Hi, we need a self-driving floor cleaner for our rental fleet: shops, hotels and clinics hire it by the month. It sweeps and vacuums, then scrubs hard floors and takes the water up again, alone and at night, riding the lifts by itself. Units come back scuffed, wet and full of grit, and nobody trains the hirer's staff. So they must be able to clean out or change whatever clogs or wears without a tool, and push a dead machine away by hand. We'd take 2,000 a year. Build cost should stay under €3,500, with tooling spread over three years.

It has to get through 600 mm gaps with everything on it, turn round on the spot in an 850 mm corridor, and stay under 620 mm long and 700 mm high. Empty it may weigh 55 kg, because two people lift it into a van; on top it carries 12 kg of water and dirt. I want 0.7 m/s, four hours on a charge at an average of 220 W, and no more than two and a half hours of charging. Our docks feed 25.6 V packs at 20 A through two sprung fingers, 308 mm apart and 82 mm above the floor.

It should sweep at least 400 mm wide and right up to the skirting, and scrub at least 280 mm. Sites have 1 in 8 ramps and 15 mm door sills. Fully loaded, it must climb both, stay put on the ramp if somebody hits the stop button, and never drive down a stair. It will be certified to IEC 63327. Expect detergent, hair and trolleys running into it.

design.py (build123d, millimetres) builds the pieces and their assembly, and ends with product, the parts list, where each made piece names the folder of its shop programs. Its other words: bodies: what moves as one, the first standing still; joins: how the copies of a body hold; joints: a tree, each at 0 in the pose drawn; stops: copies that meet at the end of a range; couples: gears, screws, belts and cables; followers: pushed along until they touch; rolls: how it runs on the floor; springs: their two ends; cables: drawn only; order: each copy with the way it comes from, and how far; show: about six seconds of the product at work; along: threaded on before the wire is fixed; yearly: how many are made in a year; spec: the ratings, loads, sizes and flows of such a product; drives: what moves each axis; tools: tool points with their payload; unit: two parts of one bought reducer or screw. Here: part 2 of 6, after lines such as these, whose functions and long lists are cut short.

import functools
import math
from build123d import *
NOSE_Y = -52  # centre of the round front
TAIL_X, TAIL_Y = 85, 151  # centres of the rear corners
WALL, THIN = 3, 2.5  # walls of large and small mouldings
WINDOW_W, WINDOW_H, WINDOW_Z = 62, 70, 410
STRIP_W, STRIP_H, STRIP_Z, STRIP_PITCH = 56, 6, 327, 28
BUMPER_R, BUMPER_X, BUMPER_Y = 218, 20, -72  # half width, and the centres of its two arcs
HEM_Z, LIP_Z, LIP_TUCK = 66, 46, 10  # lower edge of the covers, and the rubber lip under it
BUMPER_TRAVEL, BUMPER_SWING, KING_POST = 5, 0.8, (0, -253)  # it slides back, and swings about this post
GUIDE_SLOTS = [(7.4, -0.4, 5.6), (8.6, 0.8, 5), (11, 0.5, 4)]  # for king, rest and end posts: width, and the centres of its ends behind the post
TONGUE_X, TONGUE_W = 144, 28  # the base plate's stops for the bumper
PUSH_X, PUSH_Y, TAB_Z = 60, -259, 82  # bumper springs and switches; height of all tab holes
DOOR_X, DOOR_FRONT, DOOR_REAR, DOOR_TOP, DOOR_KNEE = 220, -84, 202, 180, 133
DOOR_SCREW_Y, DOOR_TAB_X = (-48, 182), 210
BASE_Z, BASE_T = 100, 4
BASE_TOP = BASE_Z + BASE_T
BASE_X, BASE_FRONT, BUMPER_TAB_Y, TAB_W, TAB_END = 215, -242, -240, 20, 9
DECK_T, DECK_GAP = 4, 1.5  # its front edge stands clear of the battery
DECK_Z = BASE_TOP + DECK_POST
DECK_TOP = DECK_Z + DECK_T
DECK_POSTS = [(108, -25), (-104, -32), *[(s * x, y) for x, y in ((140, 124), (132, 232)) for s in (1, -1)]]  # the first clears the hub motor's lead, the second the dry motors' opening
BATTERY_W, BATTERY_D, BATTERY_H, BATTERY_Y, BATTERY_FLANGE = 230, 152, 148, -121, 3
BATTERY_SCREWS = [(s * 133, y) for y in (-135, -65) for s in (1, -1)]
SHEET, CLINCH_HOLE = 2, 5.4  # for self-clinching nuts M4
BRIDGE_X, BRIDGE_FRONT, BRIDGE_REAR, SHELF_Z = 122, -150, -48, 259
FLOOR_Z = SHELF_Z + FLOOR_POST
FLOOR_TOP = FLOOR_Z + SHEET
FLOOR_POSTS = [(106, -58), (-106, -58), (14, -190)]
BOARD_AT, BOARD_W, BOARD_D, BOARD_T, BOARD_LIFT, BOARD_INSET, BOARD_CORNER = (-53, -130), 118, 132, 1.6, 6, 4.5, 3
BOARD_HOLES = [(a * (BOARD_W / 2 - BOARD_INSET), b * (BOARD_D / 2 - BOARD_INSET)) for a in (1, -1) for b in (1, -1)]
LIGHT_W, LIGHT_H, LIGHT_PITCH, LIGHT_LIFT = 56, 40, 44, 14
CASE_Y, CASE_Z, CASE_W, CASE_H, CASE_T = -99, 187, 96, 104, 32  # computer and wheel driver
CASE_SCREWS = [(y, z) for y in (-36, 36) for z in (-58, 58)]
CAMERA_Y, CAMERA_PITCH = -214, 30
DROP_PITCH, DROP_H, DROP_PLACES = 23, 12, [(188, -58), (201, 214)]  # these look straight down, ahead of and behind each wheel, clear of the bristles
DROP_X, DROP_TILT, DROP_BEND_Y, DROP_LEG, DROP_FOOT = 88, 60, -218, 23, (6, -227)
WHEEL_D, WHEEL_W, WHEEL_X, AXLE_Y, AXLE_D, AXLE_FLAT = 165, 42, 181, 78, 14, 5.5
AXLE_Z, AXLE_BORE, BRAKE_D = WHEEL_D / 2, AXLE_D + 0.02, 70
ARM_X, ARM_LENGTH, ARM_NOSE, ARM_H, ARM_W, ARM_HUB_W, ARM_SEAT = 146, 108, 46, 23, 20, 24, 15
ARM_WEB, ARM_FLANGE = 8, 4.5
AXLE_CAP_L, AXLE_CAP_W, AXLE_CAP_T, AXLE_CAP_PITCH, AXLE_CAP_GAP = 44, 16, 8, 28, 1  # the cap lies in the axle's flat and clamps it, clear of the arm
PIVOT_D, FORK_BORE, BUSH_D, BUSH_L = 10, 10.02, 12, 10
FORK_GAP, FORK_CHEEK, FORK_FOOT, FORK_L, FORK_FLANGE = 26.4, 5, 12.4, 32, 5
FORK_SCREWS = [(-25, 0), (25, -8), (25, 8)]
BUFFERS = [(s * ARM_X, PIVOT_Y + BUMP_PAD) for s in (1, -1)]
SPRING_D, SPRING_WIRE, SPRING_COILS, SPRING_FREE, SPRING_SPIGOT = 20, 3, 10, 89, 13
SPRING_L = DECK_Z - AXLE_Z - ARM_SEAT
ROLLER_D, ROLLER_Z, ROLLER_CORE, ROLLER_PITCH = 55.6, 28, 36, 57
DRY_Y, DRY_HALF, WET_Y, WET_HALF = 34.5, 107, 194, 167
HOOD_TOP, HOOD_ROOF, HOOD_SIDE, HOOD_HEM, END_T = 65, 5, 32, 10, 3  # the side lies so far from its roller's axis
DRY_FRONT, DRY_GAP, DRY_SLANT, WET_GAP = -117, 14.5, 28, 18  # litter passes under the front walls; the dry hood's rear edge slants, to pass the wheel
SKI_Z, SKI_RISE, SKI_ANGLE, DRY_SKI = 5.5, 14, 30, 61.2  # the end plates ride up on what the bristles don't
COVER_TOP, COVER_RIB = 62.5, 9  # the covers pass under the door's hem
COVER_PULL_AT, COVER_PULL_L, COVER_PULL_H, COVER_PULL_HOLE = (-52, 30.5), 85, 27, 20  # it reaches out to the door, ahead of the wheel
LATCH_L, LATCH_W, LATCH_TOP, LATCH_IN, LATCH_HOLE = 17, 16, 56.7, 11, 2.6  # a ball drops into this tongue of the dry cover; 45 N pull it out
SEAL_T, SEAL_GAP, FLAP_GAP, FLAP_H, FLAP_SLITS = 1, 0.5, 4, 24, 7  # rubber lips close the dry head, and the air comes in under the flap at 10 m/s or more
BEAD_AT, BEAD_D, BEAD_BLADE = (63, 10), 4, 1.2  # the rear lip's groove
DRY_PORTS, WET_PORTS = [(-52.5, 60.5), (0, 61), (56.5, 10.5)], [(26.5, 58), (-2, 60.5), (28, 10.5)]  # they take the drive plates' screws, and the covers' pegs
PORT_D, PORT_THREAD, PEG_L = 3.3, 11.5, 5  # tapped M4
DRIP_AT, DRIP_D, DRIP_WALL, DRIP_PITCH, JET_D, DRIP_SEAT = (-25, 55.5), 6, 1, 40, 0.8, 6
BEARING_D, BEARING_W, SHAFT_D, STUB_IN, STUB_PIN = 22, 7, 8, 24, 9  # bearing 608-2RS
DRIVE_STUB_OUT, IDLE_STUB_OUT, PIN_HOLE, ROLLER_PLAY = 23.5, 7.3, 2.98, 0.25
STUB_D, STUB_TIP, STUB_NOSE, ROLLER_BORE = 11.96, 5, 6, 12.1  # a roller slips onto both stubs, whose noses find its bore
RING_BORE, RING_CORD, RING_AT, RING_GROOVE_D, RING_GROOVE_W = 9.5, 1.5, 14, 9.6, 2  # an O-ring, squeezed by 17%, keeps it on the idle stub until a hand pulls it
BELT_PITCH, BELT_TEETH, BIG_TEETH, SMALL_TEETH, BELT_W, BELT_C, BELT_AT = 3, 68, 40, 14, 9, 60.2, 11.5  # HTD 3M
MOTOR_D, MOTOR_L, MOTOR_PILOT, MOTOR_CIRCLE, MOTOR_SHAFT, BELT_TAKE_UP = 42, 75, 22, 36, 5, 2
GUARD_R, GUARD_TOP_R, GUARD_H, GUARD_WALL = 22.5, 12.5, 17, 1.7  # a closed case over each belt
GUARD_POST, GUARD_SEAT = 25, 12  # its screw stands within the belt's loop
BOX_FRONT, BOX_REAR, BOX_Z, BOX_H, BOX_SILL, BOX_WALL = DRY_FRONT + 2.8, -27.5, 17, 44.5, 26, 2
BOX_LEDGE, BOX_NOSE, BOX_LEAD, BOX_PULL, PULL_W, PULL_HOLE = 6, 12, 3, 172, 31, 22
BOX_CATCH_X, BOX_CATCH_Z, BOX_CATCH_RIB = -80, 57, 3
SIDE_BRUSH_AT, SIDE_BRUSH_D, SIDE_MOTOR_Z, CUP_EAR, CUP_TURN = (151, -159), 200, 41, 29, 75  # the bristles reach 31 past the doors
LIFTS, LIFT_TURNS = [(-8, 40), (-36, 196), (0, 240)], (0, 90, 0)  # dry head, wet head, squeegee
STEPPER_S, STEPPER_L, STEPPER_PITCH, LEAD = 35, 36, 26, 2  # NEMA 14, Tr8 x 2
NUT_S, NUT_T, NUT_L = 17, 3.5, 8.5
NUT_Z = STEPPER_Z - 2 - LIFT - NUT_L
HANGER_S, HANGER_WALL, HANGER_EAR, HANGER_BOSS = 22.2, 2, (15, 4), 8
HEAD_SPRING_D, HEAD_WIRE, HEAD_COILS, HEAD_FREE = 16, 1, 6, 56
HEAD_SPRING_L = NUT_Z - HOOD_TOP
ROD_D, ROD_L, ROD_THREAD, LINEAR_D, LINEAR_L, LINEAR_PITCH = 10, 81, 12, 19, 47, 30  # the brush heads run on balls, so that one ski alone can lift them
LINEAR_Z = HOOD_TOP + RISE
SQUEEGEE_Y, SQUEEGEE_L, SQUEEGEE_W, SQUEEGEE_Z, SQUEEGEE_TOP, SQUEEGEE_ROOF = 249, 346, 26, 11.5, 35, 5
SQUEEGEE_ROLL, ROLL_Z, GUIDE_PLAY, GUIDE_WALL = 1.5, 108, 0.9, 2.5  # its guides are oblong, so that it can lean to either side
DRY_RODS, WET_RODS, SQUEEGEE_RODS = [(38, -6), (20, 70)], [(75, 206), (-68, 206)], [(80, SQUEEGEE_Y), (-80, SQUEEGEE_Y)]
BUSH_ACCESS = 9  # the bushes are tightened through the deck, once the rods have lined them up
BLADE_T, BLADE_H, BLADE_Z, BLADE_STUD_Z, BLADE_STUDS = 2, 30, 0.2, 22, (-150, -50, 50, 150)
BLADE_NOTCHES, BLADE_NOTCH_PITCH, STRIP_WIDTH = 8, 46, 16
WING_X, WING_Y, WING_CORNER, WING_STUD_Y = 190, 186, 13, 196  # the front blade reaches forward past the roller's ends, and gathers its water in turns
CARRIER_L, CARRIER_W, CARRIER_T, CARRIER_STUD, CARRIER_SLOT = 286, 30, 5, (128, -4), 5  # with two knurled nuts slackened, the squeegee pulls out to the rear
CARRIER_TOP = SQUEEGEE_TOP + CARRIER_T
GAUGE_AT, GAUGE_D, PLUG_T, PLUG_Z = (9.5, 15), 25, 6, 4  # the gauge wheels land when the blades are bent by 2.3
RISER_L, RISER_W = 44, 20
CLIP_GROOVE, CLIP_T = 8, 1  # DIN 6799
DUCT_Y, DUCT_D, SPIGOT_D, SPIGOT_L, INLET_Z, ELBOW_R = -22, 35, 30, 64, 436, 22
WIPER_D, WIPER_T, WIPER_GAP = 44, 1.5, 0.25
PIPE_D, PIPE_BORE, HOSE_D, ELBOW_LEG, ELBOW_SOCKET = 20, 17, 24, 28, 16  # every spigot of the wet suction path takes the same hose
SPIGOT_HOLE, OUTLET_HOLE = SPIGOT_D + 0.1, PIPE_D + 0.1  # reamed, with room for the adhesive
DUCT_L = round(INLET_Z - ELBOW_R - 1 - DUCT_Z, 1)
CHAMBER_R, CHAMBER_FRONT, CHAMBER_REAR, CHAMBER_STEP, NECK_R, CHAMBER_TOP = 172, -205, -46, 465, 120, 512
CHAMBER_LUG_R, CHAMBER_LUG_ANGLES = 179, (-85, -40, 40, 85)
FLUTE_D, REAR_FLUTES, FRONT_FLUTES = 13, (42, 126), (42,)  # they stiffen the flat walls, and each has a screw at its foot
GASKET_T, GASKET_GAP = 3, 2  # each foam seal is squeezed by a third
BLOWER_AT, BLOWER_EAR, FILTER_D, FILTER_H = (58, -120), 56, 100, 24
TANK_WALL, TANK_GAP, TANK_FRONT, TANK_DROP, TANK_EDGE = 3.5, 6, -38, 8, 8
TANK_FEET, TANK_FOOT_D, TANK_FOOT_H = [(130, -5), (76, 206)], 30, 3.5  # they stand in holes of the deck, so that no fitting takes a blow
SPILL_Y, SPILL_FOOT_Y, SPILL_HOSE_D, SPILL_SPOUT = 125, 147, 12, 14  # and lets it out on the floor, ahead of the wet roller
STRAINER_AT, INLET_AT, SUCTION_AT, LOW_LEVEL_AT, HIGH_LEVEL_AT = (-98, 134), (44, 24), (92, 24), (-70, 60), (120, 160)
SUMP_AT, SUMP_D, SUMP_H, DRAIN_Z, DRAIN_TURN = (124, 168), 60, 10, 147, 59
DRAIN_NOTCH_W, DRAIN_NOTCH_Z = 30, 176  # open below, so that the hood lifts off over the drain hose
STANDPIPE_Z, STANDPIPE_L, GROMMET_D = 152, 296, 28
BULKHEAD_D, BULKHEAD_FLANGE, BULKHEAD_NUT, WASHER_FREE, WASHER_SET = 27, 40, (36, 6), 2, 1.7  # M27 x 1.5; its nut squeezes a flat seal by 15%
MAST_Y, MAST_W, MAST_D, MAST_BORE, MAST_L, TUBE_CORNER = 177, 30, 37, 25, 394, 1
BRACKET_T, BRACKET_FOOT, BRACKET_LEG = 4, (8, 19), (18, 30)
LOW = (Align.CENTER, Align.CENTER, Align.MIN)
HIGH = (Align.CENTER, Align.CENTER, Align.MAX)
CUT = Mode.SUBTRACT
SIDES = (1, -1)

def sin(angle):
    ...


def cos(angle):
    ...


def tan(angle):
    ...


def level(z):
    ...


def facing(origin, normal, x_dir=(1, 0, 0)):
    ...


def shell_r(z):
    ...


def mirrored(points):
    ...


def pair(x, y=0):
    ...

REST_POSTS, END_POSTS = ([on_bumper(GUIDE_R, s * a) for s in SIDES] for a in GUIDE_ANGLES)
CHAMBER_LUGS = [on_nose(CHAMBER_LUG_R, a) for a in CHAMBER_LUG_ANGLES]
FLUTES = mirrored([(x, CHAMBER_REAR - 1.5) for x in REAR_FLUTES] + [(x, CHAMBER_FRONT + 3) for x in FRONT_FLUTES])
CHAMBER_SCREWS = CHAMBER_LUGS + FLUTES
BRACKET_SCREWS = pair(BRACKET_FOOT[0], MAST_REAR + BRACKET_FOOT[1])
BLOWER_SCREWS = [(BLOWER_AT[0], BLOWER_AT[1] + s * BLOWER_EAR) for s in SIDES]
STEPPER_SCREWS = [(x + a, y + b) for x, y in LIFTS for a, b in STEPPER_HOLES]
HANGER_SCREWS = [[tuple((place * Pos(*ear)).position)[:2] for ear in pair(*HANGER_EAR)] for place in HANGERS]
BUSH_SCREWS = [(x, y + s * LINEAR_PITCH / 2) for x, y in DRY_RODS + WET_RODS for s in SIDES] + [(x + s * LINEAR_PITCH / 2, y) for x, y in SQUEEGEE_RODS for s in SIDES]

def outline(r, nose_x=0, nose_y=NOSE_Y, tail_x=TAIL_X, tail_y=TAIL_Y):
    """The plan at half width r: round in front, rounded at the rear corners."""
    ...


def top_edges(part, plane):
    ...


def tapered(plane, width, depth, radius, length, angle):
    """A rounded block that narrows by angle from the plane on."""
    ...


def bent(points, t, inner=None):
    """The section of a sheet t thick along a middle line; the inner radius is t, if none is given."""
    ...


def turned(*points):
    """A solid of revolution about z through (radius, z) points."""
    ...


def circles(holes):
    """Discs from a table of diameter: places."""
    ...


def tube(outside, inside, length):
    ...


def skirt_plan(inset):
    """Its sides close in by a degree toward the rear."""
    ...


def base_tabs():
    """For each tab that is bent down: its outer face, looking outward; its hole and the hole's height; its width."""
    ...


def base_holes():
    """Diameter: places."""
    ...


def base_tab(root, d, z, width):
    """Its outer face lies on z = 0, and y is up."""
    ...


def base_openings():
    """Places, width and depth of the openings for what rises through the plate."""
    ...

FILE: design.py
def make_base_plate():
    root = 2 * BASE_T + 3
    with BuildSketch() as tongues:  # the bumper's wall lands on them, so that its posts take no blow
        with Locations((0, BUMPER_TRAVEL)):
            add(outline(BUMPER_R - THIN - (BASE_TOP - HEM_Z) * tan(1), BUMPER_X, BUMPER_Y))
        with Locations((0, BUMPER_Y - 60)):
            with GridLocations(TONGUE_X, 0, 3, 1):
                Rectangle(TONGUE_W, BUMPER_R, align=(Align.CENTER, Align.MAX), mode=Mode.INTERSECT)
    with BuildPart() as plate:
        with BuildSketch(level(BASE_Z)):
            add(outline(BUMPER_R - 20, BUMPER_X, BUMPER_Y))
            with Locations((0, BASE_FRONT)):
                Rectangle(2 * BASE_X, TAIL_Y - BASE_FRONT, align=(Align.CENTER, Align.MIN), mode=Mode.INTERSECT)
            add(tongues.sketch)
            for posts, width in ((REST_POSTS, 20), (END_POSTS, 24)):
                with Locations(*[(x, y + BUMPER_TRAVEL / 2 + 0.5) for x, y in posts]):
                    SlotCenterToCenter(BUMPER_TRAVEL, width, rotation=90)
            with Locations((0, DOOR_FRONT + 5)):
                RectangleRounded(2 * BASE_X, DOOR_SCREW_Y[1] + 2 - DOOR_FRONT - 5, 4, align=(Align.CENTER, Align.MIN))
            add(skirt_plan(4))
            for places, width, depth in base_openings():
                with Locations(*places):
                    RectangleRounded(width, depth, 6, mode=CUT)
            with Locations(*[Location(at, turn) for at, turn in zip(LIFTS, LIFT_TURNS)]):
                RectangleRounded(RISER_L, HANGER_S + 4, 3, mode=CUT)
            for posts, (width, front, rear) in zip(([KING_POST], REST_POSTS, END_POSTS), GUIDE_SLOTS):
                with Locations(*[(x, y + (front + rear) / 2) for x, y in posts]):
                    SlotCenterToCenter(rear - front, width, rotation=90, mode=CUT)
            add(circles(base_holes()), mode=CUT)
        extrude(amount=BASE_T)
        for face, d, z, width in base_tabs():
            with Locations(face.location * Pos(0, BASE_Z, -root)):
                Box(width + 2 * BASE_T, 4 * BASE_T, 30, align=LOW, mode=CUT)
        add([face.location * base_tab(root, *sizes) for face, *sizes in base_tabs()])
    return plate.part


SPRING_SEATS = pair(ARM_X, AXLE_Y)
DECK_SINKS = {3: STEPPER_SCREWS, 4: BUFFERS, 5: SPRING_SEATS + DECK_POSTS}  # thread: places
SINKS = {3: (3.4, 6.9), 4: (4.5, 9.2), 5: (5.5, 11.5), 6: (6.6, 13.7)}  # ISO 10642: hole, countersink


def countersink(d, depth):
    CounterSinkHole(SINKS[d][0] / 2, SINKS[d][1] / 2, depth, 90)


def make_tank_deck():
    with BuildPart() as deck:
        with BuildSketch(level(DECK_Z)):
            add(outline(shell_r(DECK_TOP) - TANK_GAP))
            with Locations((0, BATTERY_Y + BATTERY_D / 2 + DECK_GAP)):
                Rectangle(2 * BASE_X, 400, align=(Align.CENTER, Align.MIN), mode=Mode.INTERSECT)
            with Locations(LIFTS[2]):
                RectangleRounded(STEPPER_S + 8, STEPPER_S + 1, 1.5)
            with Locations(*mirrored([(WHEEL_X + 7, AXLE_Y)])):
                RectangleRounded(WHEEL_W + 16, 70, 6, mode=CUT)
            with Locations((0, MAST_Y)):
                RectangleRounded(MAST_W + 1, MAST_D + 1, 1.5, mode=CUT)
            with Locations((0, DUCT_Y + 32)):  # cables
                RectangleRounded(30, 20, 6, mode=CUT)
            with Locations(*pair(35, DUCT_Y - 7)):
                RectangleRounded(26, 23, 6, mode=CUT)
            with Locations((INLET_AT[0], INLET_AT[1] + 6)):  # the waste tank is set down with its elbows and its drain hose on
                SlotCenterToCenter(12, BULKHEAD_FLANGE + 4, rotation=90, mode=CUT)
            with Locations(Location((*SUMP_AT, 0), DRAIN_TURN)):
                Rectangle(2 * SUMP_D, DRAIN_NOTCH_W, align=(Align.MIN, Align.CENTER), mode=CUT)
            add(circles({DUCT_D + 0.4: [(0, DUCT_Y)], GROMMET_D + 13: [STRAINER_AT, LOW_LEVEL_AT], BULKHEAD_FLANGE + 4: [SUCTION_AT], SUMP_D + 5: [SUMP_AT], TANK_FOOT_D + 2: mirrored(TANK_FEET),
                         SPILL_HOSE_D + 1: [(0, SPILL_FOOT_Y)], 4: BRACKET_SCREWS}), mode=CUT)
            add(circles({BUSH_ACCESS: BUSH_SCREWS[2:8]}), mode=CUT)  # the first pair lies under other openings
        extrude(amount=DECK_T)
        for d, places in DECK_SINKS.items():
            with Locations(*[(x, y, DECK_TOP) for x, y in places]):
                countersink(d, DECK_T)
    return deck.part


DROP_KNEE = Vector(DROP_BEND_Y, BASE_Z - SHEET / 2)
DROP_WAY = Vector(cos(DROP_TILT), -sin(DROP_TILT))
DROP_SEAT = facing((0, *tuple(DROP_KNEE + DROP_WAY * DROP_LEG)[:2]), (0, sin(DROP_TILT), cos(DROP_TILT))).offset(-SHEET / 2)


@functools.cache
def make_drop_bracket():
    with BuildPart() as bracket:
        with BuildSketch(Plane.YZ):
            add(bent([(DROP_FOOT[1] - 4.5, DROP_KNEE.Y), DROP_KNEE, DROP_KNEE + DROP_WAY * (DROP_LEG + DROP_PITCH / 2 + 5)], SHEET))
        extrude(amount=DROP_FOOT[0] + 4.5, both=True)
        with Locations(*[(x, y, BASE_Z) for x, y in pair(*DROP_FOOT)]):
            Hole(1.7, SHEET)
        with Locations(DROP_SEAT):
            Cylinder(4.5, SHEET, align=LOW, mode=CUT)
            with GridLocations(0, DROP_PITCH, 1, 2):
                Cylinder(1.5, SHEET, align=LOW, mode=CUT)  # M3
    return bracket.part


def make_battery_bridge():
    x, foot, top, toe = BRIDGE_X - SHEET / 2, BASE_TOP + BATTERY_FLANGE + SHEET / 2, SHELF_Z - SHEET / 2, BATTERY_SCREWS[0][0] + 9
    with BuildPart() as bridge:
        with BuildSketch(Plane.XZ.offset(-BRIDGE_FRONT)):
            add(bent([(-toe, foot), (-x, foot), (-x, top), (x, top), (x, foot), (toe, foot)], SHEET))
        extrude(amount=BRIDGE_FRONT - BRIDGE_REAR)
        with BuildSketch(level(SHELF_Z - SHEET)):
            with Locations((0, BRIDGE_FRONT - 19)):
                RectangleRounded(2 * BRIDGE_X - 12, 60, 10)
        extrude(amount=SHEET)
        with Locations(*[(x, y, foot + 1) for x, y in BATTERY_SCREWS]):
            Hole(2.5, SHEET)
        with Locations(*[(x, y, SHELF_Z) for x, y in FLOOR_POSTS]):
            Hole(CLINCH_HOLE / 2, SHEET)
        with Locations(*[(BOARD_AT[0] + x, BOARD_AT[1] + y, SHELF_Z) for x, y in BOARD_HOLES]):
            Hole(2.1, SHEET)  # clinch standoffs M3
        with Locations(*[facing((s * BRIDGE_X, CASE_Y + y, CASE_Z + z), (s, 0, 0), (0, 1, 0)) for s in SIDES for y, z in CASE_SCREWS]):
            Hole(CLINCH_HOLE / 2, SHEET)
    return bridge.part


def chamber_plan(r, inset=0):
    with BuildSketch() as plan:
        with Locations((0, NOSE_Y)):
            Circle(r - inset)
        with Locations((0, (CHAMBER_FRONT + CHAMBER_REAR) / 2)):
            Rectangle(2 * r + 20, CHAMBER_REAR - CHAMBER_FRONT - 2 * inset, mode=Mode.INTERSECT)
        fillet([v for v in plan.vertices() if abs(v.Y - CHAMBER_REAR + inset) < 0.01 or abs(v.Y - CHAMBER_FRONT - inset) < 0.01], 22 - inset)
    return plan.sketch


def make_chamber_floor():
    with BuildPart() as floor:
        with BuildSketch(level(FLOOR_Z)):
            with Locations((0, NOSE_Y)):
                Circle(CHAMBER_LUG_R + 7)
            with Locations((0, (CHAMBER_FRONT + CHAMBER_REAR) / 2 + 1)):
                Rectangle(2 * BASE_X, CHAMBER_REAR - CHAMBER_FRONT + 9, mode=Mode.INTERSECT)
            for d, places in ((40.4, [BLOWER_AT]), (4.5, FLOOR_POSTS), (CLINCH_HOLE, CHAMBER_SCREWS + BLOWER_SCREWS)):
                with Locations(*places):
                    Circle(d / 2, mode=CUT)
        extrude(amount=SHEET)
        with BuildSketch(Plane.YZ):  # the upright for the depth camera and the light board
            add(bent([(CHAMBER_FRONT, FLOOR_Z + SHEET / 2), (CAMERA_Y + SHEET / 2, FLOOR_Z + SHEET / 2), (CAMERA_Y + SHEET / 2, WINDOW_Z + 22)], SHEET))
        extrude(amount=LIGHT_W / 2, both=True)
        with Locations(Plane.XZ.offset(-CAMERA_Y)):
            with Locations(*mirrored([(LIGHT_PITCH / 2, STRIP_Z)])):
                Hole(2.1, SHEET + 1)
            with Locations(*mirrored([(CAMERA_PITCH / 2, WINDOW_Z)])):
                Hole(1.7, SHEET + 1)
    return floor.part


@functools.cache
def make_mast_bracket():
    with BuildPart() as bracket:
        with BuildSketch(Plane.YZ):
            add(bent([(BRACKET_FOOT[1] + 7, BRACKET_T / 2), (BRACKET_T / 2, BRACKET_T / 2), (BRACKET_T / 2, BRACKET_LEG[1] + 7)], BRACKET_T))
        extrude(amount=MAST_W / 2, both=True)
        with Locations(*[(x, y, BRACKET_T) for x, y in pair(*BRACKET_FOOT)], *[facing((0, BRACKET_T, z), (0, 1, 0)) for z in BRACKET_LEG]):
            Hole(2.25, BRACKET_T)
    return bracket.part


# Wheel suspension


def fork_section():
    inner, top = FORK_GAP / 2, BASE_Z - AXLE_Z
    outer = inner + FORK_CHEEK
    half = [(outer + FORK_FOOT, top), (outer + FORK_FOOT, top - FORK_FLANGE), (outer, top - FORK_FLANGE), (outer, -12), (inner, -12), (inner, top - 4)]
    with BuildSketch() as section:
        Polygon(*[(-x, z) for x, z in half], *half[::-1], align=None)
        fillet(section.vertices(), 0.8)
    return section.sketch


@functools.cache
def make_arm_fork():
    """The pivot lies on the origin, along x."""
    with BuildPart() as fork:
        extrude(Plane.XZ * fork_section(), amount=FORK_L / 2, both=True)
        with Locations(Plane.YZ):
            Cylinder(FORK_BORE / 2, 2 * FORK_GAP, mode=CUT)
        with Locations(*[(x, y, BASE_Z - AXLE_Z) for x, y in FORK_SCREWS]):
            Hole(2.25, FORK_FLANGE)
    return fork.part


ARM_END, ARM_SADDLE = ARM_LENGTH + AXLE_CAP_L / 2, AXLE_CAP_GAP - AXLE_FLAT
AXLE_CAP_HOLES = [ARM_LENGTH + s * AXLE_CAP_PITCH / 2 for s in SIDES]


def arm_casting():
    """The pivot lies on the origin, along z; the arm runs along x, and y is up."""
    step = ARM_END - AXLE_CAP_L - 1
    with BuildPart() as half:
        with BuildSketch() as beam:
            Polygon((-ARM_NOSE, ARM_H / 2), (-ARM_NOSE, -ARM_H / 2), (step - 7, -ARM_H / 2), (step, ARM_SADDLE), (ARM_END, ARM_SADDLE), (ARM_END, ARM_H / 2), align=None)
            fillet(beam.vertices(), 3)
        extrude(amount=ARM_W / 2 - 2, taper=2)
        Cone(ARM_H / 2 - 0.4, ARM_H / 2 - 0.9, ARM_HUB_W / 2, align=LOW)
        add(tapered(facing((ARM_LENGTH, (ARM_SEAT + ARM_SADDLE) / 2 + 0.5, 0), (0, 0, 1)), SPRING_D + 2, ARM_SEAT - ARM_SADDLE + 1, 1.5, ARM_W / 2, 2))
        for start, end in ((5 - ARM_NOSE, -13), (13, ARM_LENGTH / 2 - 9), (ARM_LENGTH / 2 - 6, step - 9)):
            pocket = tapered(facing(((start + end) / 2, 0, ARM_W / 2 - 1), (0, 0, 1)), end - start, ARM_H - 2 * ARM_FLANGE, 3, 1 - (ARM_W - ARM_WEB) / 2, 4)
            add(pocket, mode=CUT)
        for x, d in ((0, BUSH_D), (ARM_LENGTH, AXLE_D)):  # cored, then drilled and reamed
            with Locations((x, 0)):
                Cone(d / 2 - 1.2, d / 2 - 0.7, ARM_HUB_W / 2, align=LOW, mode=CUT)
    with BuildPart() as arm:
        add(half.part)
        mirror(about=Plane.XY)
        with Locations(facing((ARM_LENGTH, ARM_SEAT, 0), (0, 1, 0))):
            Box(30, 30, 4, align=LOW, mode=CUT)  # the spring's seat
            Cone(SPRING_SPIGOT / 2, SPRING_SPIGOT / 2 - 0.3, 6, align=LOW)
    return arm.part


@functools.cache
def make_swing_arm():
    with BuildPart() as arm:
        add(arm_casting())
        Cylinder(BUSH_D / 2, 2 * ARM_W, mode=CUT)
        with Locations((ARM_LENGTH, 0)):
            Cylinder(AXLE_BORE / 2, 2 * ARM_W, mode=CUT)
        with Locations(*[facing((x, ARM_SADDLE - 1, 0), (0, -1, 0)) for x in AXLE_CAP_HOLES]):
            Cylinder(3, ARM_H, align=HIGH, mode=CUT)  # M6
    return arm.part


@functools.cache
def make_axle_cap():
    """The face with the countersinks lies on z = 0."""
    with BuildPart() as bar:
        Box(AXLE_CAP_W, AXLE_CAP_L, AXLE_CAP_T, align=HIGH)
        with GridLocations(0, AXLE_CAP_PITCH, 1, 2):
            countersink(6, AXLE_CAP_T)
    return bar.part


PIN_GRIP = FORK_GAP + 2 * FORK_CHEEK + 0.3


def pin_profile():
    r, groove, end = PIVOT_D / 2 - 0.02, CLIP_GROOVE / 2, PIN_GRIP + CLIP_T + 0.1
    return [(0, -3), (6.5, -3), (7, -2.5), (7, 0), (r, 0), (r, PIN_GRIP), (groove, PIN_GRIP), (groove, end), (r, end), (r, end + 1.5), (r - 0.5, end + 2), (0, end + 2)]


@functools.cache
def make_pivot_pin():
    return turned(*pin_profile())


@functools.cache
def make_wheel_spring():
    return tube(SPRING_D, SPRING_D - 2 * SPRING_WIRE, SPRING_L)


BUMPER_SPRING_D, BUMPER_WIRE, BUMPER_COILS, BUMPER_FREE = 11, 0.9, 5, 25
BUMPER_SPRING_L = BUMPER_TAB_Y - PUSH_Y


@functools.cache
def make_bumper_spring():
    return tube(BUMPER_SPRING_D, BUMPER_SPRING_D - 2 * BUMPER_WIRE, BUMPER_SPRING_L)


# Brush heads. A hood runs along x; its section is drawn in y and z.


def add_ports(sketch, ports, r=4):
    """Screw ports, each open toward the inside."""
    with BuildSketch() as section:
        add(sketch)
        with Locations(*ports):
            Circle(r)
            Circle(PORT_D / 2, mode=CUT)
        with Locations(*[Location((y, z, 0), -90 if z > ROLLER_Z else 160) for y, z in ports]):
            Rectangle(r + 1.5, 1.7, align=(Align.MIN, Align.CENTER), mode=CUT)
    return section.sketch


def slant(reach, side, top):
    """The ends of the dry head's slanted rear edge, which lies at reach from the rear roller's axis."""
    rear = ROLLER_PITCH / 2
    return [(rear + side, ROLLER_Z + (reach - side * cos(DRY_SLANT)) / sin(DRY_SLANT)), (rear + (reach - (top - ROLLER_Z) * sin(DRY_SLANT)) / cos(DRY_SLANT), top)]


ROOF_Z, BOX_ROOF = HOOD_TOP - HOOD_ROOF, BOX_Z + BOX_H + 0.5


def dry_hood_section():
    rear, front, lip, room = ROLLER_PITCH / 2 + HOOD_SIDE, DRY_FRONT - DRY_Y, BOX_REAR + 0.3 - DRY_Y, HOOD_SIDE - THIN
    rib = BOX_CATCH_Z - 5
    with BuildSketch() as section:
        Polygon((rear, HOOD_HEM), *slant(HOOD_SIDE, HOOD_SIDE, HOOD_TOP), (front - BOX_CATCH_RIB, HOOD_TOP), (front - BOX_CATCH_RIB, rib), (front, rib - BOX_CATCH_RIB),
                (front + 0.6, BOX_Z), (front + THIN + 0.6, DRY_GAP), (front + BOX_LEDGE, DRY_GAP), (front + BOX_LEDGE, BOX_Z),  # the debris box stands on this ledge
                (front + THIN + BOX_H * tan(1), BOX_Z), (front + THIN, BOX_ROOF), (lip, BOX_ROOF),
                (lip, ROOF_Z - THIN), (lip + 3, ROOF_Z - THIN), (lip + 3, ROOF_Z),  # and its detent presses it against this lip
                *slant(room, room, ROOF_Z)[::-1], (rear - THIN, HOOD_HEM), align=None)
        fillet(section.vertices().group_by(Axis.Y)[-1], THIN)
        with Locations(BEAD_AT):
            Circle(BEAD_D / 2 + 2.1)
            Circle(BEAD_D / 2, mode=CUT)
            Rectangle(BEAD_BLADE + 0.6, BEAD_AT[1], align=(Align.CENTER, Align.MAX), mode=CUT)
    return add_ports(section.sketch, DRY_PORTS)


def wet_hood_section():
    room = HOOD_SIDE - THIN
    with BuildSketch() as section:
        Polygon((HOOD_SIDE, HOOD_HEM), (HOOD_SIDE, HOOD_TOP), (-HOOD_SIDE, HOOD_TOP), (-HOOD_SIDE, WET_GAP + 1.5), (1.5 - HOOD_SIDE, WET_GAP), (-room, WET_GAP),
                (-room, ROOF_Z), (room, ROOF_Z), (room, HOOD_HEM), align=None)
        fillet(section.vertices().group_by(Axis.Y)[-1], THIN)
        for (y, z), s in ((DRIP_AT, -1), (WET_PORTS[0], 1)):
            with Locations((y + s * (room + 1 - abs(y)) / 2, (z + ROOF_Z + 1) / 2)):
                Rectangle(room + 1 - abs(y), ROOF_Z + 1 - z)
        with Locations(Location((*DRIP_AT, 0), math.degrees(math.atan2(ROLLER_Z - DRIP_AT[1], -DRIP_AT[0])))):  # the drip bar's seat, open toward the roller
            Circle(DRIP_D / 2 + 2)
            Circle(DRIP_D / 2 + 0.15, mode=CUT)
            Rectangle(DRIP_D, 3, align=(Align.MIN, Align.CENTER), mode=CUT)
    return add_ports(section.sketch, WET_PORTS)


def port_mouths(half, left, right=()):
    return [facing((s * half, y, z), (s, 0, 0), (0, 1, 0)) for s, ports in ((-1, left), (1, right)) for y, z in ports]


DRY_MOUTHS, WET_MOUTHS = port_mouths(DRY_HALF, DRY_PORTS), port_mouths(WET_HALF, WET_PORTS, WET_PORTS[:1])  # those that are tapped
DRY_SINKS, WET_SINKS = ({4: [(x, y - middle) for x, y in ears], 5: [(x, y - middle) for x, y in rods]}
                        for middle, ears, rods in ((DRY_Y, HANGER_SCREWS[0], DRY_RODS), (WET_Y, HANGER_SCREWS[1], WET_RODS)))


def hood(section, half, sinks, mouths):
    with BuildPart() as body:
        with BuildSketch(Plane.YZ):
            add(section)
        extrude(amount=half, both=True)
        for d, places in sinks.items():
            with Locations(*[facing((x, y, ROOF_Z), (0, 0, -1)) for x, y in places]):
                countersink(d, HOOD_ROOF)
        with Locations(*mouths):
            Hole(2, PORT_THREAD)  # M4
    return body.part


DRY_CATCHES = [(facing((BOX_CATCH_X, DRY_FRONT - DRY_Y - BOX_CATCH_RIB, BOX_CATCH_Z), (0, -1, 0)), THIN + BOX_CATCH_RIB),
               (facing((DRY_HALF - LATCH_IN, 0, HOOD_TOP), (0, 0, 1)), HOOD_TOP - LATCH_TOP)]  # mouth and depth, for the plungers of box and cover


def make_dry_hood():
    with BuildPart() as body:
        add(hood(dry_hood_section(), DRY_HALF, DRY_SINKS, DRY_MOUTHS))
        with Locations((0, DUCT_Y - DRY_Y, HOOD_TOP)):
            Hole(SPIGOT_HOLE / 2, 13)
        for mouth, depth in DRY_CATCHES:
            with Locations(mouth):
                Hole(3, depth + 0.5)  # M6
    return body.part


def make_wet_hood():
    return hood(wet_hood_section(), WET_HALF, WET_SINKS, WET_MOUTHS)


CUP_BORE, CUP_RIB, CUP_GRIP = BEARING_D + 0.1, 1, 0.2  # the bearing crushes six ribs, by more than the moulding scatters
CUP_RELIEF = 18.5  # only its outer ring lies on the plate
MOTOR_HOLES = [(s * MOTOR_CIRCLE / 2, 0) for s in SIDES] + [(0, s * MOTOR_CIRCLE / 2) for s in SIDES]
DRY_CUPS, WET_CUPS = pair(ROLLER_PITCH / 2), [(0, 0)]


def on_end(side, points):
    """Points of a hood's section, as the plate on that side has them."""
    return [(side * y, z - ROLLER_Z) for y, z in points]


def end_plan(side, front, rear, *top):
    """An end plate's outline, with its ski in front."""
    with BuildSketch() as plan:
        Polygon(*on_end(side, [(front, SKI_Z + SKI_RISE), (front + SKI_RISE / tan(SKI_ANGLE), SKI_Z), (rear - 3, SKI_Z), (rear, SKI_Z + 3), *top])[::side], align=None)
        fillet(plan.vertices(), 2.5)
    return plan.sketch


def guard_plan(inset):
    """The roller's axis lies on the origin, and the motor's on +y."""
    big, small, lean = GUARD_R - inset, GUARD_TOP_R - inset, math.degrees(math.asin((GUARD_R - GUARD_TOP_R) / BELT_C))
    (a, b), (c, e) = (big * cos(lean), big * sin(lean)), (small * cos(lean), BELT_C + small * sin(lean))
    with BuildSketch() as plan:
        with BuildLine():
            Line((a, b), (c, e))
            ThreePointArc((c, e), (0, BELT_C + small), (-c, e))
            Line((-c, e), (-a, b))
            ThreePointArc((-a, b), (0, -big), (a, b))
        make_face()
    return plan.sketch

def guard_rib():
    """It stands inside a belt case's rim, which it locates, and keeps splashes out of the joint."""
    with BuildPart() as rib:
        with BuildSketch(level(END_T)):
            add(guard_plan(GUARD_WALL + 0.2))
            add(guard_plan(GUARD_WALL + 1.6), mode=CUT)
            split(bisect_by=Plane.XZ.offset(MOTOR_CIRCLE / 2 - BELT_C), keep=Keep.TOP)
        extrude(amount=2)
    return rib.part


def end_plate(sketch, cups):
    """The inner face lies on z = 0, and z points outward along the rollers."""
    with BuildPart() as plate:
        extrude(sketch, amount=END_T, dir=(0, 0, 1))
        with Locations(*cups):  # a bearing's cup also keeps hair out
            add(turned((CUP_BORE / 2, 0), (13.7, 0), (13.5, -BEARING_W - 0.5), (CUP_BORE / 2 + 0.5, -BEARING_W - 0.5), (CUP_BORE / 2, -BEARING_W)))
            with PolarLocations(BEARING_D / 2 - CUP_GRIP + CUP_RIB, 6, 30):
                Cone(CUP_RIB - 0.1, CUP_RIB, BEARING_W - 0.5, align=HIGH)
    return plate.part


def drive_plate(sketch, cups, ports):
    """It carries the motors, each of which slides in slots to set its belt."""
    with BuildSketch() as plan:
        add(sketch)
        with Locations(*cups):
            with Locations((0, BELT_C - 20 + BELT_TAKE_UP / 2)):
                SlotCenterToCenter(40, MOTOR_D + 4, rotation=90)
            with Locations((0, BELT_C)):
                SlotCenterToCenter(BELT_TAKE_UP, MOTOR_PILOT + 0.2, rotation=90, mode=CUT)
                with Locations(*MOTOR_HOLES):
                    SlotCenterToCenter(BELT_TAKE_UP, 3.4, rotation=90, mode=CUT)
            Circle(CUP_RELIEF / 2, mode=CUT)
        with Locations(*on_end(-1, ports)):
            Circle(2.3, mode=CUT)
    with BuildPart() as plate:
        add(end_plate(plan.sketch, cups))
        with Locations(*cups):
            add([guard_rib(), Pos(0, GUARD_POST) * turned((1.26, END_T), (3.7, END_T), (3.5, END_T + GUARD_SEAT), (1.42, END_T + GUARD_SEAT))])
    return plate.part


def cup_reliefs(cups):
    """They are blind, so that no water reaches a bearing from outside."""
    return [Pos(*at) * turned((0, 0), (CUP_RELIEF / 2, 0), (CUP_RELIEF / 2 - 0.1, 1), (0, 1)) for at in cups]


def end_cover(sketch, cups, pegs, ribs):
    """Two pegs locate it; it is drawn out with the rollers on it."""
    with BuildPart() as cover:
        add(end_plate(sketch, cups))
        add(cup_reliefs(cups), mode=CUT)
        with Locations(*on_end(1, pegs)):
            add(turned((0, 0), (PORT_D / 2 - 0.08, 0), (PORT_D / 2 - 0.14, 1.5 - PEG_L), (0.5, -PEG_L), (0, -PEG_L)))
        for s in SIDES:
            add(tapered(facing((0, s * COVER_RIB, END_T), (0, 0, 1)), ribs, 2, 0.8, 7, 1.5))
    return cover.part


DRY_EDGE = ROLLER_PITCH / 2 + HOOD_SIDE


def make_dry_drive_plate():
    return drive_plate(end_plan(-1, -DRY_SKI, DRY_EDGE + 0.5, (DRY_EDGE + 0.5, HOOD_TOP), (-DRY_SKI, HOOD_TOP)), DRY_CUPS, DRY_PORTS)


def dry_cover_moulding():
    top = LATCH_TOP - ROLLER_Z
    with BuildPart() as latch:
        add(tapered(facing((0, top - END_T / 2, 0), (0, 0, 1)), LATCH_W, END_T, 0.6, -LATCH_L, 0.5))
        split(bisect_by=facing((0, top - 1.3, -LATCH_L), (0, cos(20), -sin(20))), keep=Keep.BOTTOM)  # the ball rides up this ramp
    with BuildPart() as cover:
        add(end_cover(end_plan(1, -DRY_SKI, DRY_EDGE, *slant(HOOD_SIDE - 1.5, HOOD_SIDE, COVER_TOP), (-DRY_SKI, COVER_TOP)), DRY_CUPS, DRY_PORTS[::2], -2 * COVER_PULL_AT[0]))
        add([latch.part, tapered(facing((*on_end(1, [COVER_PULL_AT])[0], END_T), (0, 0, 1)), 4.2, COVER_PULL_H, 1.6, COVER_PULL_L, 0.5)])
    return cover.part


COVER_HOLES = [(facing((0, LATCH_TOP - ROLLER_Z, -LATCH_IN), (0, 1, 0)), LATCH_HOLE, END_T),
               (facing((COVER_PULL_AT[0] - 2, COVER_PULL_AT[1] - ROLLER_Z, END_T + COVER_PULL_L - COVER_PULL_HOLE / 2 - 4), (-1, 0, 0), (0, 1, 0)), COVER_PULL_HOLE, 4)]  # mouth, diameter, depth


def make_dry_end_cover():
    with BuildPart() as cover:
        add(dry_cover_moulding())
        for mouth, d, depth in COVER_HOLES:
            with Locations(mouth):
                Cylinder(d / 2, depth, align=HIGH, mode=CUT)
    return cover.part


def drip_socket():
    """The drip bar's end is bonded into this blind hole."""
    return Pos(*on_end(-1, [DRIP_AT])[0]) * turned((0, 0), (DRIP_D / 2 + 0.13, 0), (DRIP_D / 2 + 0.05, DRIP_SEAT), (0, DRIP_SEAT))


def make_wet_drive_plate():
    edge, r = HOOD_SIDE + 0.5, DRIP_D / 2
    with BuildPart() as plate:
        add(drive_plate(end_plan(-1, -edge, edge, (edge, HOOD_TOP), (-edge, HOOD_TOP)), WET_CUPS, WET_PORTS))
        with Locations(*on_end(-1, [DRIP_AT])):
            Cone(r + 2.2, r + 2, DRIP_SEAT + 2, align=LOW)
        add(drip_socket(), mode=CUT)
    return plate.part


def make_wet_end_cover():
    y, z = DRIP_AT[0] + 7, DRIP_AT[1] - 7  # a corner is left out, to pass the drip elbow
    with BuildPart() as cover:
        add(end_cover(end_plan(1, -HOOD_SIDE, HOOD_SIDE, (HOOD_SIDE, COVER_TOP), (y, COVER_TOP), (y, z), (-HOOD_SIDE, z)), WET_CUPS, WET_PORTS[1:], 52))
        with Locations(*on_end(1, WET_PORTS[:1])):
            Cylinder(2.3, 2 * END_T, mode=CUT)  # thumb screw
    return cover.part


def guard_body(inset):
    """The rim lies on z = 0."""
    with BuildPart() as body:
        loft([level(z) * guard_plan(inset + z * tan(0.6)) for z in (-inset, GUARD_H - inset)], ruled=True)
        fillet(top_edges(body, Plane.XY), GUARD_WALL + 1 - inset)
    return body.part


def guard_room():
    """The inside, round the well that takes the screw's head."""
    with BuildPart() as room:
        add(guard_body(GUARD_WALL))
        with Locations((0, GUARD_POST, GUARD_SEAT)):
            Cone(5.1, 5.2, GUARD_H - GUARD_SEAT, align=LOW, mode=CUT)
    return room.part


@functools.cache
def make_belt_case():
    with BuildPart() as case:
        add(guard_body(0))
        add(guard_room(), mode=CUT)
        with Locations((0, GUARD_POST, GUARD_SEAT)):
            add(turned((0, 0), (2, 0), (2, GUARD_WALL), (3.5, GUARD_WALL), (3.6, GUARD_H - GUARD_SEAT), (0, GUARD_H - GUARD_SEAT)), mode=CUT)
    return case.part


def rear_lip_section():
    """Its hollow bead lies on the origin."""
    with BuildSketch() as section:
        Circle(BEAD_D / 2 + 0.1)
        Rectangle(BEAD_BLADE, BEAD_AT[1] - SEAL_GAP, align=(Align.CENTER, Align.MAX))
        Circle(BEAD_D / 2 + 0.1 - BEAD_BLADE, mode=CUT)
    return section.sketch


def make_rear_lip():
    with BuildPart() as lip:
        extrude(Plane.YZ * rear_lip_section(), amount=DRY_HALF, both=True)
    return lip.part


@functools.cache
def make_end_lip():
    """It lies inside an end plate, under the bearings' cups and the rear screw port."""
    front, step, port, rear = -DRY_SKI, DRY_CUPS[1][0] - 16.5, DRY_PORTS[2][0] - 4.5, BEAD_AT[0] - 1
    with BuildPart() as lip:
        with BuildSketch():
            Polygon((front, SEAL_GAP), (rear, SEAL_GAP), (rear, 6), (port, 6), (port, 13), (step, 13), (step, ROLLER_Z), (front, ROLLER_Z), align=None)
        extrude(amount=SEAL_T)
    return lip.part


def make_box_flap():
    """The lower edge lies on y = 0. Litter pushes its fingers aside."""
    length = 2 * (DRY_HALF - SEAL_T)
    with BuildPart() as flap:
        with BuildSketch():
            Rectangle(length, FLAP_H, align=(Align.CENTER, Align.MIN))
            with GridLocations(length / (FLAP_SLITS + 1), 0, FLAP_SLITS, 1):
                SlotOverall(FLAP_H, 1.5, rotation=90, mode=CUT)
        extrude(amount=SEAL_T)
    return flap.part


DRIP_L = 2 * WET_HALF + DRIP_SEAT + 11
DRIP_HOLES = [WET_HALF + DRIP_SEAT + DRIP_PITCH * (k - 3.5) for k in range(8)]


def make_drip_bar():
    with BuildPart() as bar:
        add(tube(DRIP_D, DRIP_D - 2 * DRIP_WALL, DRIP_L))
        with Locations(*[facing((DRIP_D / 2, 0, z), (1, 0, 0), (0, 1, 0)) for z in DRIP_HOLES]):
            Cylinder(JET_D / 2, DRIP_D / 2, align=HIGH, mode=CUT)
    return bar.part


def stub_profile(out):
    r, seat = STUB_D / 2, SHAFT_D / 2 + 0.005  # the seat of a 608 bearing, m5
    return [(0, -STUB_IN), (STUB_TIP / 2, -STUB_IN), (r, STUB_NOSE - STUB_IN), (r, 0), (seat, 0), (seat, out - 0.5), (seat - 0.5, out), (0, out)]


@functools.cache
def make_idle_stub():
    with BuildPart() as stub:
        add(turned(*stub_profile(IDLE_STUB_OUT)))
        with Locations((0, 0, -RING_AT - RING_GROOVE_W / 2)):
            add(tube(STUB_D + 1, RING_GROOVE_D, RING_GROOVE_W), mode=CUT)
    return stub.part


@functools.cache
def make_drive_stub():
    with BuildPart() as stub:
        add(turned(*stub_profile(DRIVE_STUB_OUT)))
        with Locations(facing((0, 0, -STUB_PIN), (1, 0, 0), (0, 1, 0))):
            Cylinder(PIN_HOLE / 2, 2 * STUB_D, mode=CUT)  # the pin that lies in the roller's notches
    return stub.part


BOX_MID, BOX_D, BOX_L = (BOX_FRONT + BOX_REAR) / 2, BOX_REAR - BOX_FRONT, 2 * DRY_HALF
BOX_HEEL = DRY_FRONT - BOX_MID
BOX_SLOPE = math.degrees(math.atan(BOX_LEAD / BOX_NOSE))


def box_body(inset, more=0):
    with BuildPart() as body:
        add(tapered(level(BOX_H + more), BOX_L - 2 * inset + 2 * more * tan(1), BOX_D - 2 * inset + 2 * more * tan(1), 5 - inset, inset - BOX_H - more, 1))
        split(bisect_by=facing((BOX_NOSE - DRY_HALF, 0, inset), (sin(BOX_SLOPE), 0, cos(BOX_SLOPE)), (0, 1, 0)), keep=Keep.TOP)  # the nose finds the ledge
    return body.part


def box_mouth():
    return tapered(facing((BOX_NOSE / 2, BOX_D / 2, BOX_H + 1), (0, 0, 1)), BOX_L - 14 - BOX_NOSE, 12, 1, BOX_SILL - BOX_H - 1, 3)


def box_nose():
    """What the rim loses at the end that goes in first."""
    with BuildPart() as wedge:
        with BuildSketch(Plane.XZ):
            Polygon((BOX_NOSE - DRY_HALF, BOX_H), (-DRY_HALF, BOX_H), (-DRY_HALF, BOX_H - BOX_LEAD), align=None)
        extrude(amount=BOX_D / 2, both=True)
    return wedge.part


def make_debris_box():
    inner = BOX_HEEL + PULL_W
    with BuildPart() as box:
        add(box_body(0))
        with BuildSketch(level(BOX_H - WALL)) as pull:  # a finger hooks into it; its heel meets the hood when the box is home
            Polygon((DRY_HALF - 1, BOX_HEEL + 9), (DRY_HALF + 2, BOX_HEEL + 6), (DRY_HALF + 2, BOX_HEEL + 4), (DRY_HALF, BOX_HEEL + 2), (DRY_HALF, BOX_HEEL), (BOX_PULL, BOX_HEEL), (BOX_PULL, inner),
                    (DRY_HALF + 20, inner), (DRY_HALF - 1, inner + 21), align=None)
            fillet(pull.vertices().group_by(Axis.X)[-1], 12)
            with Locations((BOX_PULL - PULL_W / 2 - 4, BOX_HEEL + PULL_W / 2)):
                SlotCenterToCenter(6, PULL_HOLE, mode=CUT)
        extrude(amount=WALL)
        add([box_body(BOX_WALL, 1), box_mouth(), box_nose()], mode=CUT)
        with Locations(facing((BOX_CATCH_X, -BOX_D / 2 - 1, BOX_H), (0, -sin(1), cos(1)))):
            Cylinder(1.8, 2 * BOX_H + 2, mode=CUT)  # the ball plunger drops into this flute
    return box.part


CUP_H = BASE_Z - SIDE_MOTOR_Z + WALL
CUP_HOLES = [(s * 14, 0) for s in SIDES]


def cup_room():
    return turned((0, WALL), (18.4, WALL), (19.4, CUP_H + 1), (0, CUP_H + 1))


@functools.cache
def make_side_brush_cup():
    with BuildPart() as cup:
        Cone(20.6, 21.6, CUP_H, align=LOW)
        with BuildSketch(level(CUP_H - WALL)):
            SlotCenterToCenter(2 * CUP_EAR, 14)
            with GridLocations(2 * CUP_EAR, 0, 2, 1):
                Circle(2.25, mode=CUT)
        extrude(amount=WALL)
        add(cup_room(), mode=CUT)
        with Locations((0, 0, WALL)):
            Hole(8.1, WALL)
            with Locations(*CUP_HOLES):
                Hole(1.7, WALL)
    return cup.part


# Lifts and squeegee


HANGER_H = NUT_Z + NUT_T - HOOD_TOP


def hanger_room():
    return tapered(Plane.XY, HANGER_S - 2 * HANGER_WALL, HANGER_S - 2 * HANGER_WALL, 1.5, HANGER_H, 0.5)


@functools.cache
def make_hanger():
    """It stands on a head. Its roof rests on the lead nut's square flange, which it keeps from turning."""
    with BuildPart() as hanger:
        add(tapered(Plane.XY, HANGER_S, HANGER_S, 1.5 + HANGER_WALL, HANGER_H + WALL, 0.5))
        add(tapered(facing((0, HANGER_EAR[1], 0), (0, 0, 1)), 2 * HANGER_EAR[0] + 9, 9, 4.4, HANGER_BOSS, 1))
        add(hanger_room(), mode=CUT)
        Cylinder(5.8, 2 * (HANGER_H + WALL), mode=CUT)
        with Locations(*pair(*HANGER_EAR)):
            Cylinder(2.5, 2 * HANGER_BOSS, mode=CUT)  # heat-set inserts M4
    return hanger.part


@functools.cache
def make_head_spring():
    return tube(HEAD_SPRING_D, HEAD_SPRING_D - 2 * HEAD_WIRE, HEAD_SPRING_L)


@functools.cache
def make_guide_rod():
    r = ROD_D / 2  # hardened and ground, g6
    with BuildPart() as rod:
        add(turned((0, 0), (r - 0.3, 0), (r, 0.3), (r, ROD_L - 0.8), (r - 0.8, ROD_L), (0, ROD_L)))
        add(turned((0, 0), (2.5, 0), (2.5, ROD_THREAD), (2.1, ROD_THREAD), (2.1, ROD_THREAD + 3), (0, ROD_THREAD + 3.8)), mode=CUT)  # M5
    return rod.part


def oblong(width, start, end, angle):
    """A bar along z, longer along x by the guides' play, that narrows by angle from start on."""
    with BuildPart() as bar:
        for z, d in ((start, width), (end, width - 2 * abs(end - start) * tan(angle))):
            with BuildSketch(level(z)):
                SlotCenterToCenter(GUIDE_PLAY, d)
        loft(ruled=True)
    return bar.part


def guide_bore():
    return oblong(ROD_D + 0.2, LINEAR_Z - BASE_TOP, LINEAR_Z + LINEAR_L - BASE_TOP, -0.5)


@functools.cache
def make_squeegee_guide():
    """The flange's underside lies on z = 0."""
    width = ROD_D + 1 + 2 * GUIDE_WALL
    with BuildPart() as guide:
        add([oblong(width, 0, z - BASE_TOP, 0.5) for z in (LINEAR_Z, LINEAR_Z + LINEAR_L)])
        with BuildSketch():
            RectangleRounded(LINEAR_PITCH + 10, width + 3, 5)
            with GridLocations(LINEAR_PITCH, 0, 2, 1):
                Circle(2.25, mode=CUT)
        extrude(amount=WALL)
        add(guide_bore(), mode=CUT)
    return guide.part


def squeegee_section():
    with BuildSketch() as section:
        with Locations((0, SQUEEGEE_Z)):
            Rectangle(SQUEEGEE_W, SQUEEGEE_TOP - SQUEEGEE_Z, align=(Align.CENTER, Align.MIN))
            Rectangle(SQUEEGEE_W - 2 * THIN, SQUEEGEE_TOP - SQUEEGEE_Z - SQUEEGEE_ROOF, align=(Align.CENTER, Align.MIN), mode=CUT)
        fillet(section.vertices(), 0.5)
    return add_ports(section.sketch, [GAUGE_AT], 3.4)


CARRIER_STUDS = pair(*CARRIER_STUD)
CARRIER_SINKS = {5: [(x, 0) for x, y in SQUEEGEE_RODS], 4: [(x, y - SQUEEGEE_Y) for x, y in HANGER_SCREWS[2]]}
SQUEEGEE_HOLES = {4: CARRIER_STUDS, PIPE_BORE: [(INLET_AT[0], 0)]}  # clinch studs M4, and the way to the outlet
GAUGE_MOUTHS = [facing((s * SQUEEGEE_L / 2, *GAUGE_AT), (s, 0, 0), (0, 1, 0)) for s in SIDES]


def make_squeegee_body():
    with BuildPart() as body:
        with BuildSketch(Plane.YZ):
            add(squeegee_section())
        extrude(amount=SQUEEGEE_L / 2, both=True)
        for d, places in SQUEEGEE_HOLES.items():
            with Locations(*[(x, y, SQUEEGEE_TOP) for x, y in places]):
                Hole(d / 2, SQUEEGEE_ROOF + 0.01)
        with Locations(*[facing((x, 0, BLADE_STUD_Z), (0, 1, 0)) for x in BLADE_STUDS]):
            Cylinder(2, 2 * SQUEEGEE_W, mode=CUT)  # clinch studs M4
        with Locations(*GAUGE_MOUTHS):
            Hole(2, PORT_THREAD)  # M4
    return body.part


def make_squeegee_carrier():
    """It stays on the robot, with rods, riser and outlet."""
    with BuildPart() as carrier:
        with BuildSketch(level(SQUEEGEE_TOP)) as plan:
            Rectangle(CARRIER_L, CARRIER_W)
            with Locations(*[(x, y - 2 + CARRIER_W / 2) for x, y in CARRIER_STUDS]):  # the studs stop at their ends
                SlotOverall(CARRIER_W, CARRIER_SLOT, rotation=90, mode=CUT)
            fillet([v for v in plan.vertices() if abs(v.Y) > CARRIER_W / 2 - 0.01], 4)
            with Locations((INLET_AT[0], 0)):
                Circle(OUTLET_HOLE / 2, mode=CUT)
        extrude(amount=CARRIER_T)
        for d, places in CARRIER_SINKS.items():
            with Locations(*[facing((x, y, SQUEEGEE_TOP), (0, 0, -1)) for x, y in places]):
                countersink(d, CARRIER_T)
    return carrier.part


STRIP_FACE = SQUEEGEE_W / 2 + BLADE_T + SHEET


def winged(t, under, low, high, hole_y, wing_hole):
    """A band on the squeegee's front, with a layer of under within its wings. Its rear face lies on z = 0, z points forward, and y is up."""
    middle, rear = under + t / 2, SQUEEGEE_Y - STRIP_FACE + under + t
    knee, side = WING_X - WING_CORNER + middle * tan(22.5), WING_X + middle
    half = [(knee, t / 2), (side, t / 2 + side - knee), (side, rear - WING_Y)]
    with BuildPart() as band:
        with BuildSketch(Plane.XZ.offset(-high)):
            add(bent([*[(-x, z) for x, z in half[::-1]], *half], t, SHEET + under))
        extrude(amount=high - low)
        fillet(band.edges().filter_by(Axis.X).group_by(Axis.Z)[-1], 2)
        with Locations(*[(x, hole_y, t) for x in BLADE_STUDS]):
            Hole(2.25, t)
        with Locations(facing((0, hole_y, rear - WING_STUD_Y), (1, 0, 0), (0, 1, 0))):
            Cylinder(wing_hole / 2, 3 * WING_X, mode=CUT)
    return band.part


def make_front_blade():
    """The lower edge lies on y = 0."""
    with BuildPart() as blade:
        add(winged(BLADE_T, SHEET, 0, BLADE_H, BLADE_STUD_Z - BLADE_Z, 4.5))
        with BuildSketch():
            with GridLocations(BLADE_NOTCH_PITCH, 0, BLADE_NOTCHES, 1):  # they let the water in
                RectangleRounded(5, 10, 1.5)
        extrude(amount=BLADE_T, mode=CUT)
    return blade.part


def make_wing_strip():
    """It clamps the front blade, which is wrapped round its wings and held there on clinch studs M4."""
    return winged(SHEET, 0, -STRIP_WIDTH / 2, STRIP_WIDTH / 2, 0, 4)


def make_rear_blade():
    """The lower edge lies on y = 0."""
    with BuildPart() as blade:
        with BuildSketch():
            Rectangle(SQUEEGEE_L, BLADE_H, align=(Align.CENTER, Align.MIN))
            with Locations(*[(x, BLADE_STUD_Z - BLADE_Z) for x in BLADE_STUDS]):
                Circle(2.25, mode=CUT)
        extrude(amount=BLADE_T)
    return blade.part


def make_blade_strip():
    with BuildPart() as strip:
        with BuildSketch():
            RectangleRounded(SQUEEGEE_L, STRIP_WIDTH, 2)
            with Locations(*[(x, 0) for x in BLADE_STUDS]):
                Circle(2.25, mode=CUT)
        extrude(amount=SHEET)
    return strip.part


@functools.cache
def make_squeegee_plug():
    with BuildPart() as plug:
        with BuildSketch():
            RectangleRounded(SQUEEGEE_W - 2 * THIN + 0.2, SQUEEGEE_TOP - SQUEEGEE_ROOF - PLUG_Z, 1, align=(Align.CENTER, Align.MIN))
            with Locations((GAUGE_AT[0], GAUGE_AT[1] - PLUG_Z)):
                Circle(3.4, mode=CUT)
        extrude(amount=PLUG_T)
    return plug.part


OUTLET_L, SPACER_L = 23, HOOD_TOP - CARRIER_TOP
RISER_HOLES = pair(HANGER_EAR[0], HANGER_EAR[1] - 1)


def make_squeegee_outlet():
    return tube(PIPE_D, PIPE_BORE, OUTLET_L)


def make_rod_spacer():
    return tube(12, 6, SPACER_L)


def make_riser():
    with BuildPart() as bar:
        Box(RISER_L, RISER_W, SPACER_L, align=LOW)
        with Locations(*RISER_HOLES):
            Cylinder(2.25, SPACER_L, align=LOW, mode=CUT)
    return bar.part


# Dust path


def make_dust_spigot():
    return tube(SPIGOT_D, SPIGOT_D - 2, SPIGOT_L)


def make_dust_duct():
    return tube(DUCT_D, DUCT_D - 2, DUCT_L)


def make_duct_wiper():
    """The duct stands on it, and the spigot slides through it without touching."""
    return tube(WIPER_D, SPIGOT_D + 2 * WIPER_GAP, WIPER_T)


CHAMBER_Z = FLOOR_TOP + GASKET_GAP


def neck_plan(inset):
    with BuildSketch() as plan:
        with Locations((0, NOSE_Y)):
            Circle(NECK_R - inset)
        with Locations((0, CHAMBER_REAR - 12 - inset)):
            Rectangle(3 * NECK_R, 2 * NECK_R, align=(Align.CENTER, Align.MAX), mode=Mode.INTERSECT)
        fillet(plan.vertices().group_by(Axis.Y)[-1], 20 - inset)
    return plan.sketch


def flute_plans(inset):
    with BuildSketch() as plans:
        with Locations(*[(x, y + math.copysign(5, y - CHAMBER_FRONT - 10)) for x, y in FLUTES]):
            SlotCenterToCenter(10, FLUTE_D + 2 * inset, rotation=90)
    return plans.sketch.faces().sort_by(lambda f: (round(f.center().Y), round(f.center().X)))


def chamber_body(inset, foot, step, top):
    """A wide, fluted room with a narrower mouth on it, both tapered by a degree."""
    with BuildPart() as body:
        loft([level(z) * chamber_plan(CHAMBER_R, inset + (z - CHAMBER_Z) * tan(1)) for z in (foot, step)], ruled=True)
        fillet(top_edges(body, Plane.XY), 4)
        for ends in zip(*[[level(z) * plan for plan in flute_plans(inset + (z - CHAMBER_Z) * tan(0.6))] for z in (foot, step + 1)]):
            loft(ends, ruled=True, mode=CUT)
        loft([level(z) * neck_plan(inset + (z - CHAMBER_TOP) * tan(1)) for z in (step, top)], ruled=True)
    return body.part


def chamber_rim():
    with BuildSketch() as rim:
        add(chamber_plan(CHAMBER_R, -3))
        for at, angle in zip(CHAMBER_LUGS, CHAMBER_LUG_ANGLES):
            with Locations(Location((*at, 0), angle)):
                Circle(5.8)
                Rectangle(11.6, 7, align=(Align.CENTER, Align.MIN))
        with Locations(*FLUTES):
            Circle(5.8)
        with Locations(*CHAMBER_SCREWS):
            Circle(2.7, mode=CUT)
    return rim.sketch


def inlet_hole():
    return facing((0, CHAMBER_REAR, INLET_Z), (0, 1, 0)) * turned((0, -14), (DUCT_D / 2 - 0.3, -14), (DUCT_D / 2 + 0.5, 2), (0, 2))


def make_dust_chamber():
    with BuildPart() as chamber:
        add(chamber_body(0, CHAMBER_Z, CHAMBER_STEP, CHAMBER_TOP))
        extrude(level(CHAMBER_Z) * chamber_rim(), amount=WALL)
        with Locations(*[(x, y, FLOOR_TOP) for x, y in CHAMBER_SCREWS]):  # feet, which set the gasket's squeeze
            add(turned((2.75, 0), (5.4, 0), (5.5, GASKET_GAP), (2.7, GASKET_GAP)))
        add([chamber_body(THIN, FLOOR_Z, CHAMBER_STEP - THIN, CHAMBER_TOP + 5), inlet_hole()], mode=CUT)
    return chamber.part


def make_chamber_gasket():
    with BuildPart() as gasket:
        with BuildSketch():
            add(chamber_plan(CHAMBER_R, -3))
            add(chamber_plan(CHAMBER_R, THIN), mode=CUT)
            with Locations(*FLUTES):
                Circle(FLUTE_D / 2 + THIN)
            add(chamber_plan(CHAMBER_R, -3), mode=Mode.INTERSECT)
            with Locations(*CHAMBER_LUGS):
                Circle(5.8, mode=CUT)
            add(flute_plans(-0.7), mode=CUT)
        extrude(amount=GASKET_T)
    return gasket.part


SEAL_Z = -7  # under the mouth


def cover_dish(inset):
    with BuildPart() as dish:
        loft([level(z) * neck_plan(THIN + GASKET_GAP + inset - (z - SEAL_Z) * tan(1)) for z in (inset - 12, 2 + inset / 2)], ruled=True)
    return dish.part


def make_chamber_cover():
    """A dish that is pushed into the mouth; the rim's underside lies on z = 0."""
    with BuildPart() as cover:
        add(cover_dish(0))
        extrude(neck_plan(-2), amount=2)
        add(cover_dish(2), mode=CUT)
        add(tapered(facing((0, NOSE_Y - 58, -10.5), (0, 0, 1)), 90, 2.2, 0.8, 20, 1))  # grip
    return cover.part


def make_cover_seal():
    with BuildPart() as seal:
        with BuildSketch():
            add(neck_plan(THIN + GASKET_GAP - GASKET_T))
            add(neck_plan(THIN + GASKET_GAP), mode=CUT)
        extrude(amount=GASKET_T)
    return seal.part


def bag_body(inset):
    """The bag as it fills the chamber and lies over the filter."""
    with BuildPart() as body:
        add(chamber_body(4 + inset, FLOOR_TOP + 6 + inset, CHAMBER_STEP - 4 - inset, CHAMBER_TOP - 14 - inset))
        with Locations((*BLOWER_AT, FLOOR_TOP)):
            Cylinder(FILTER_D / 2 + 6 + inset, FILTER_H + inset, align=LOW, mode=CUT)
    return body.part
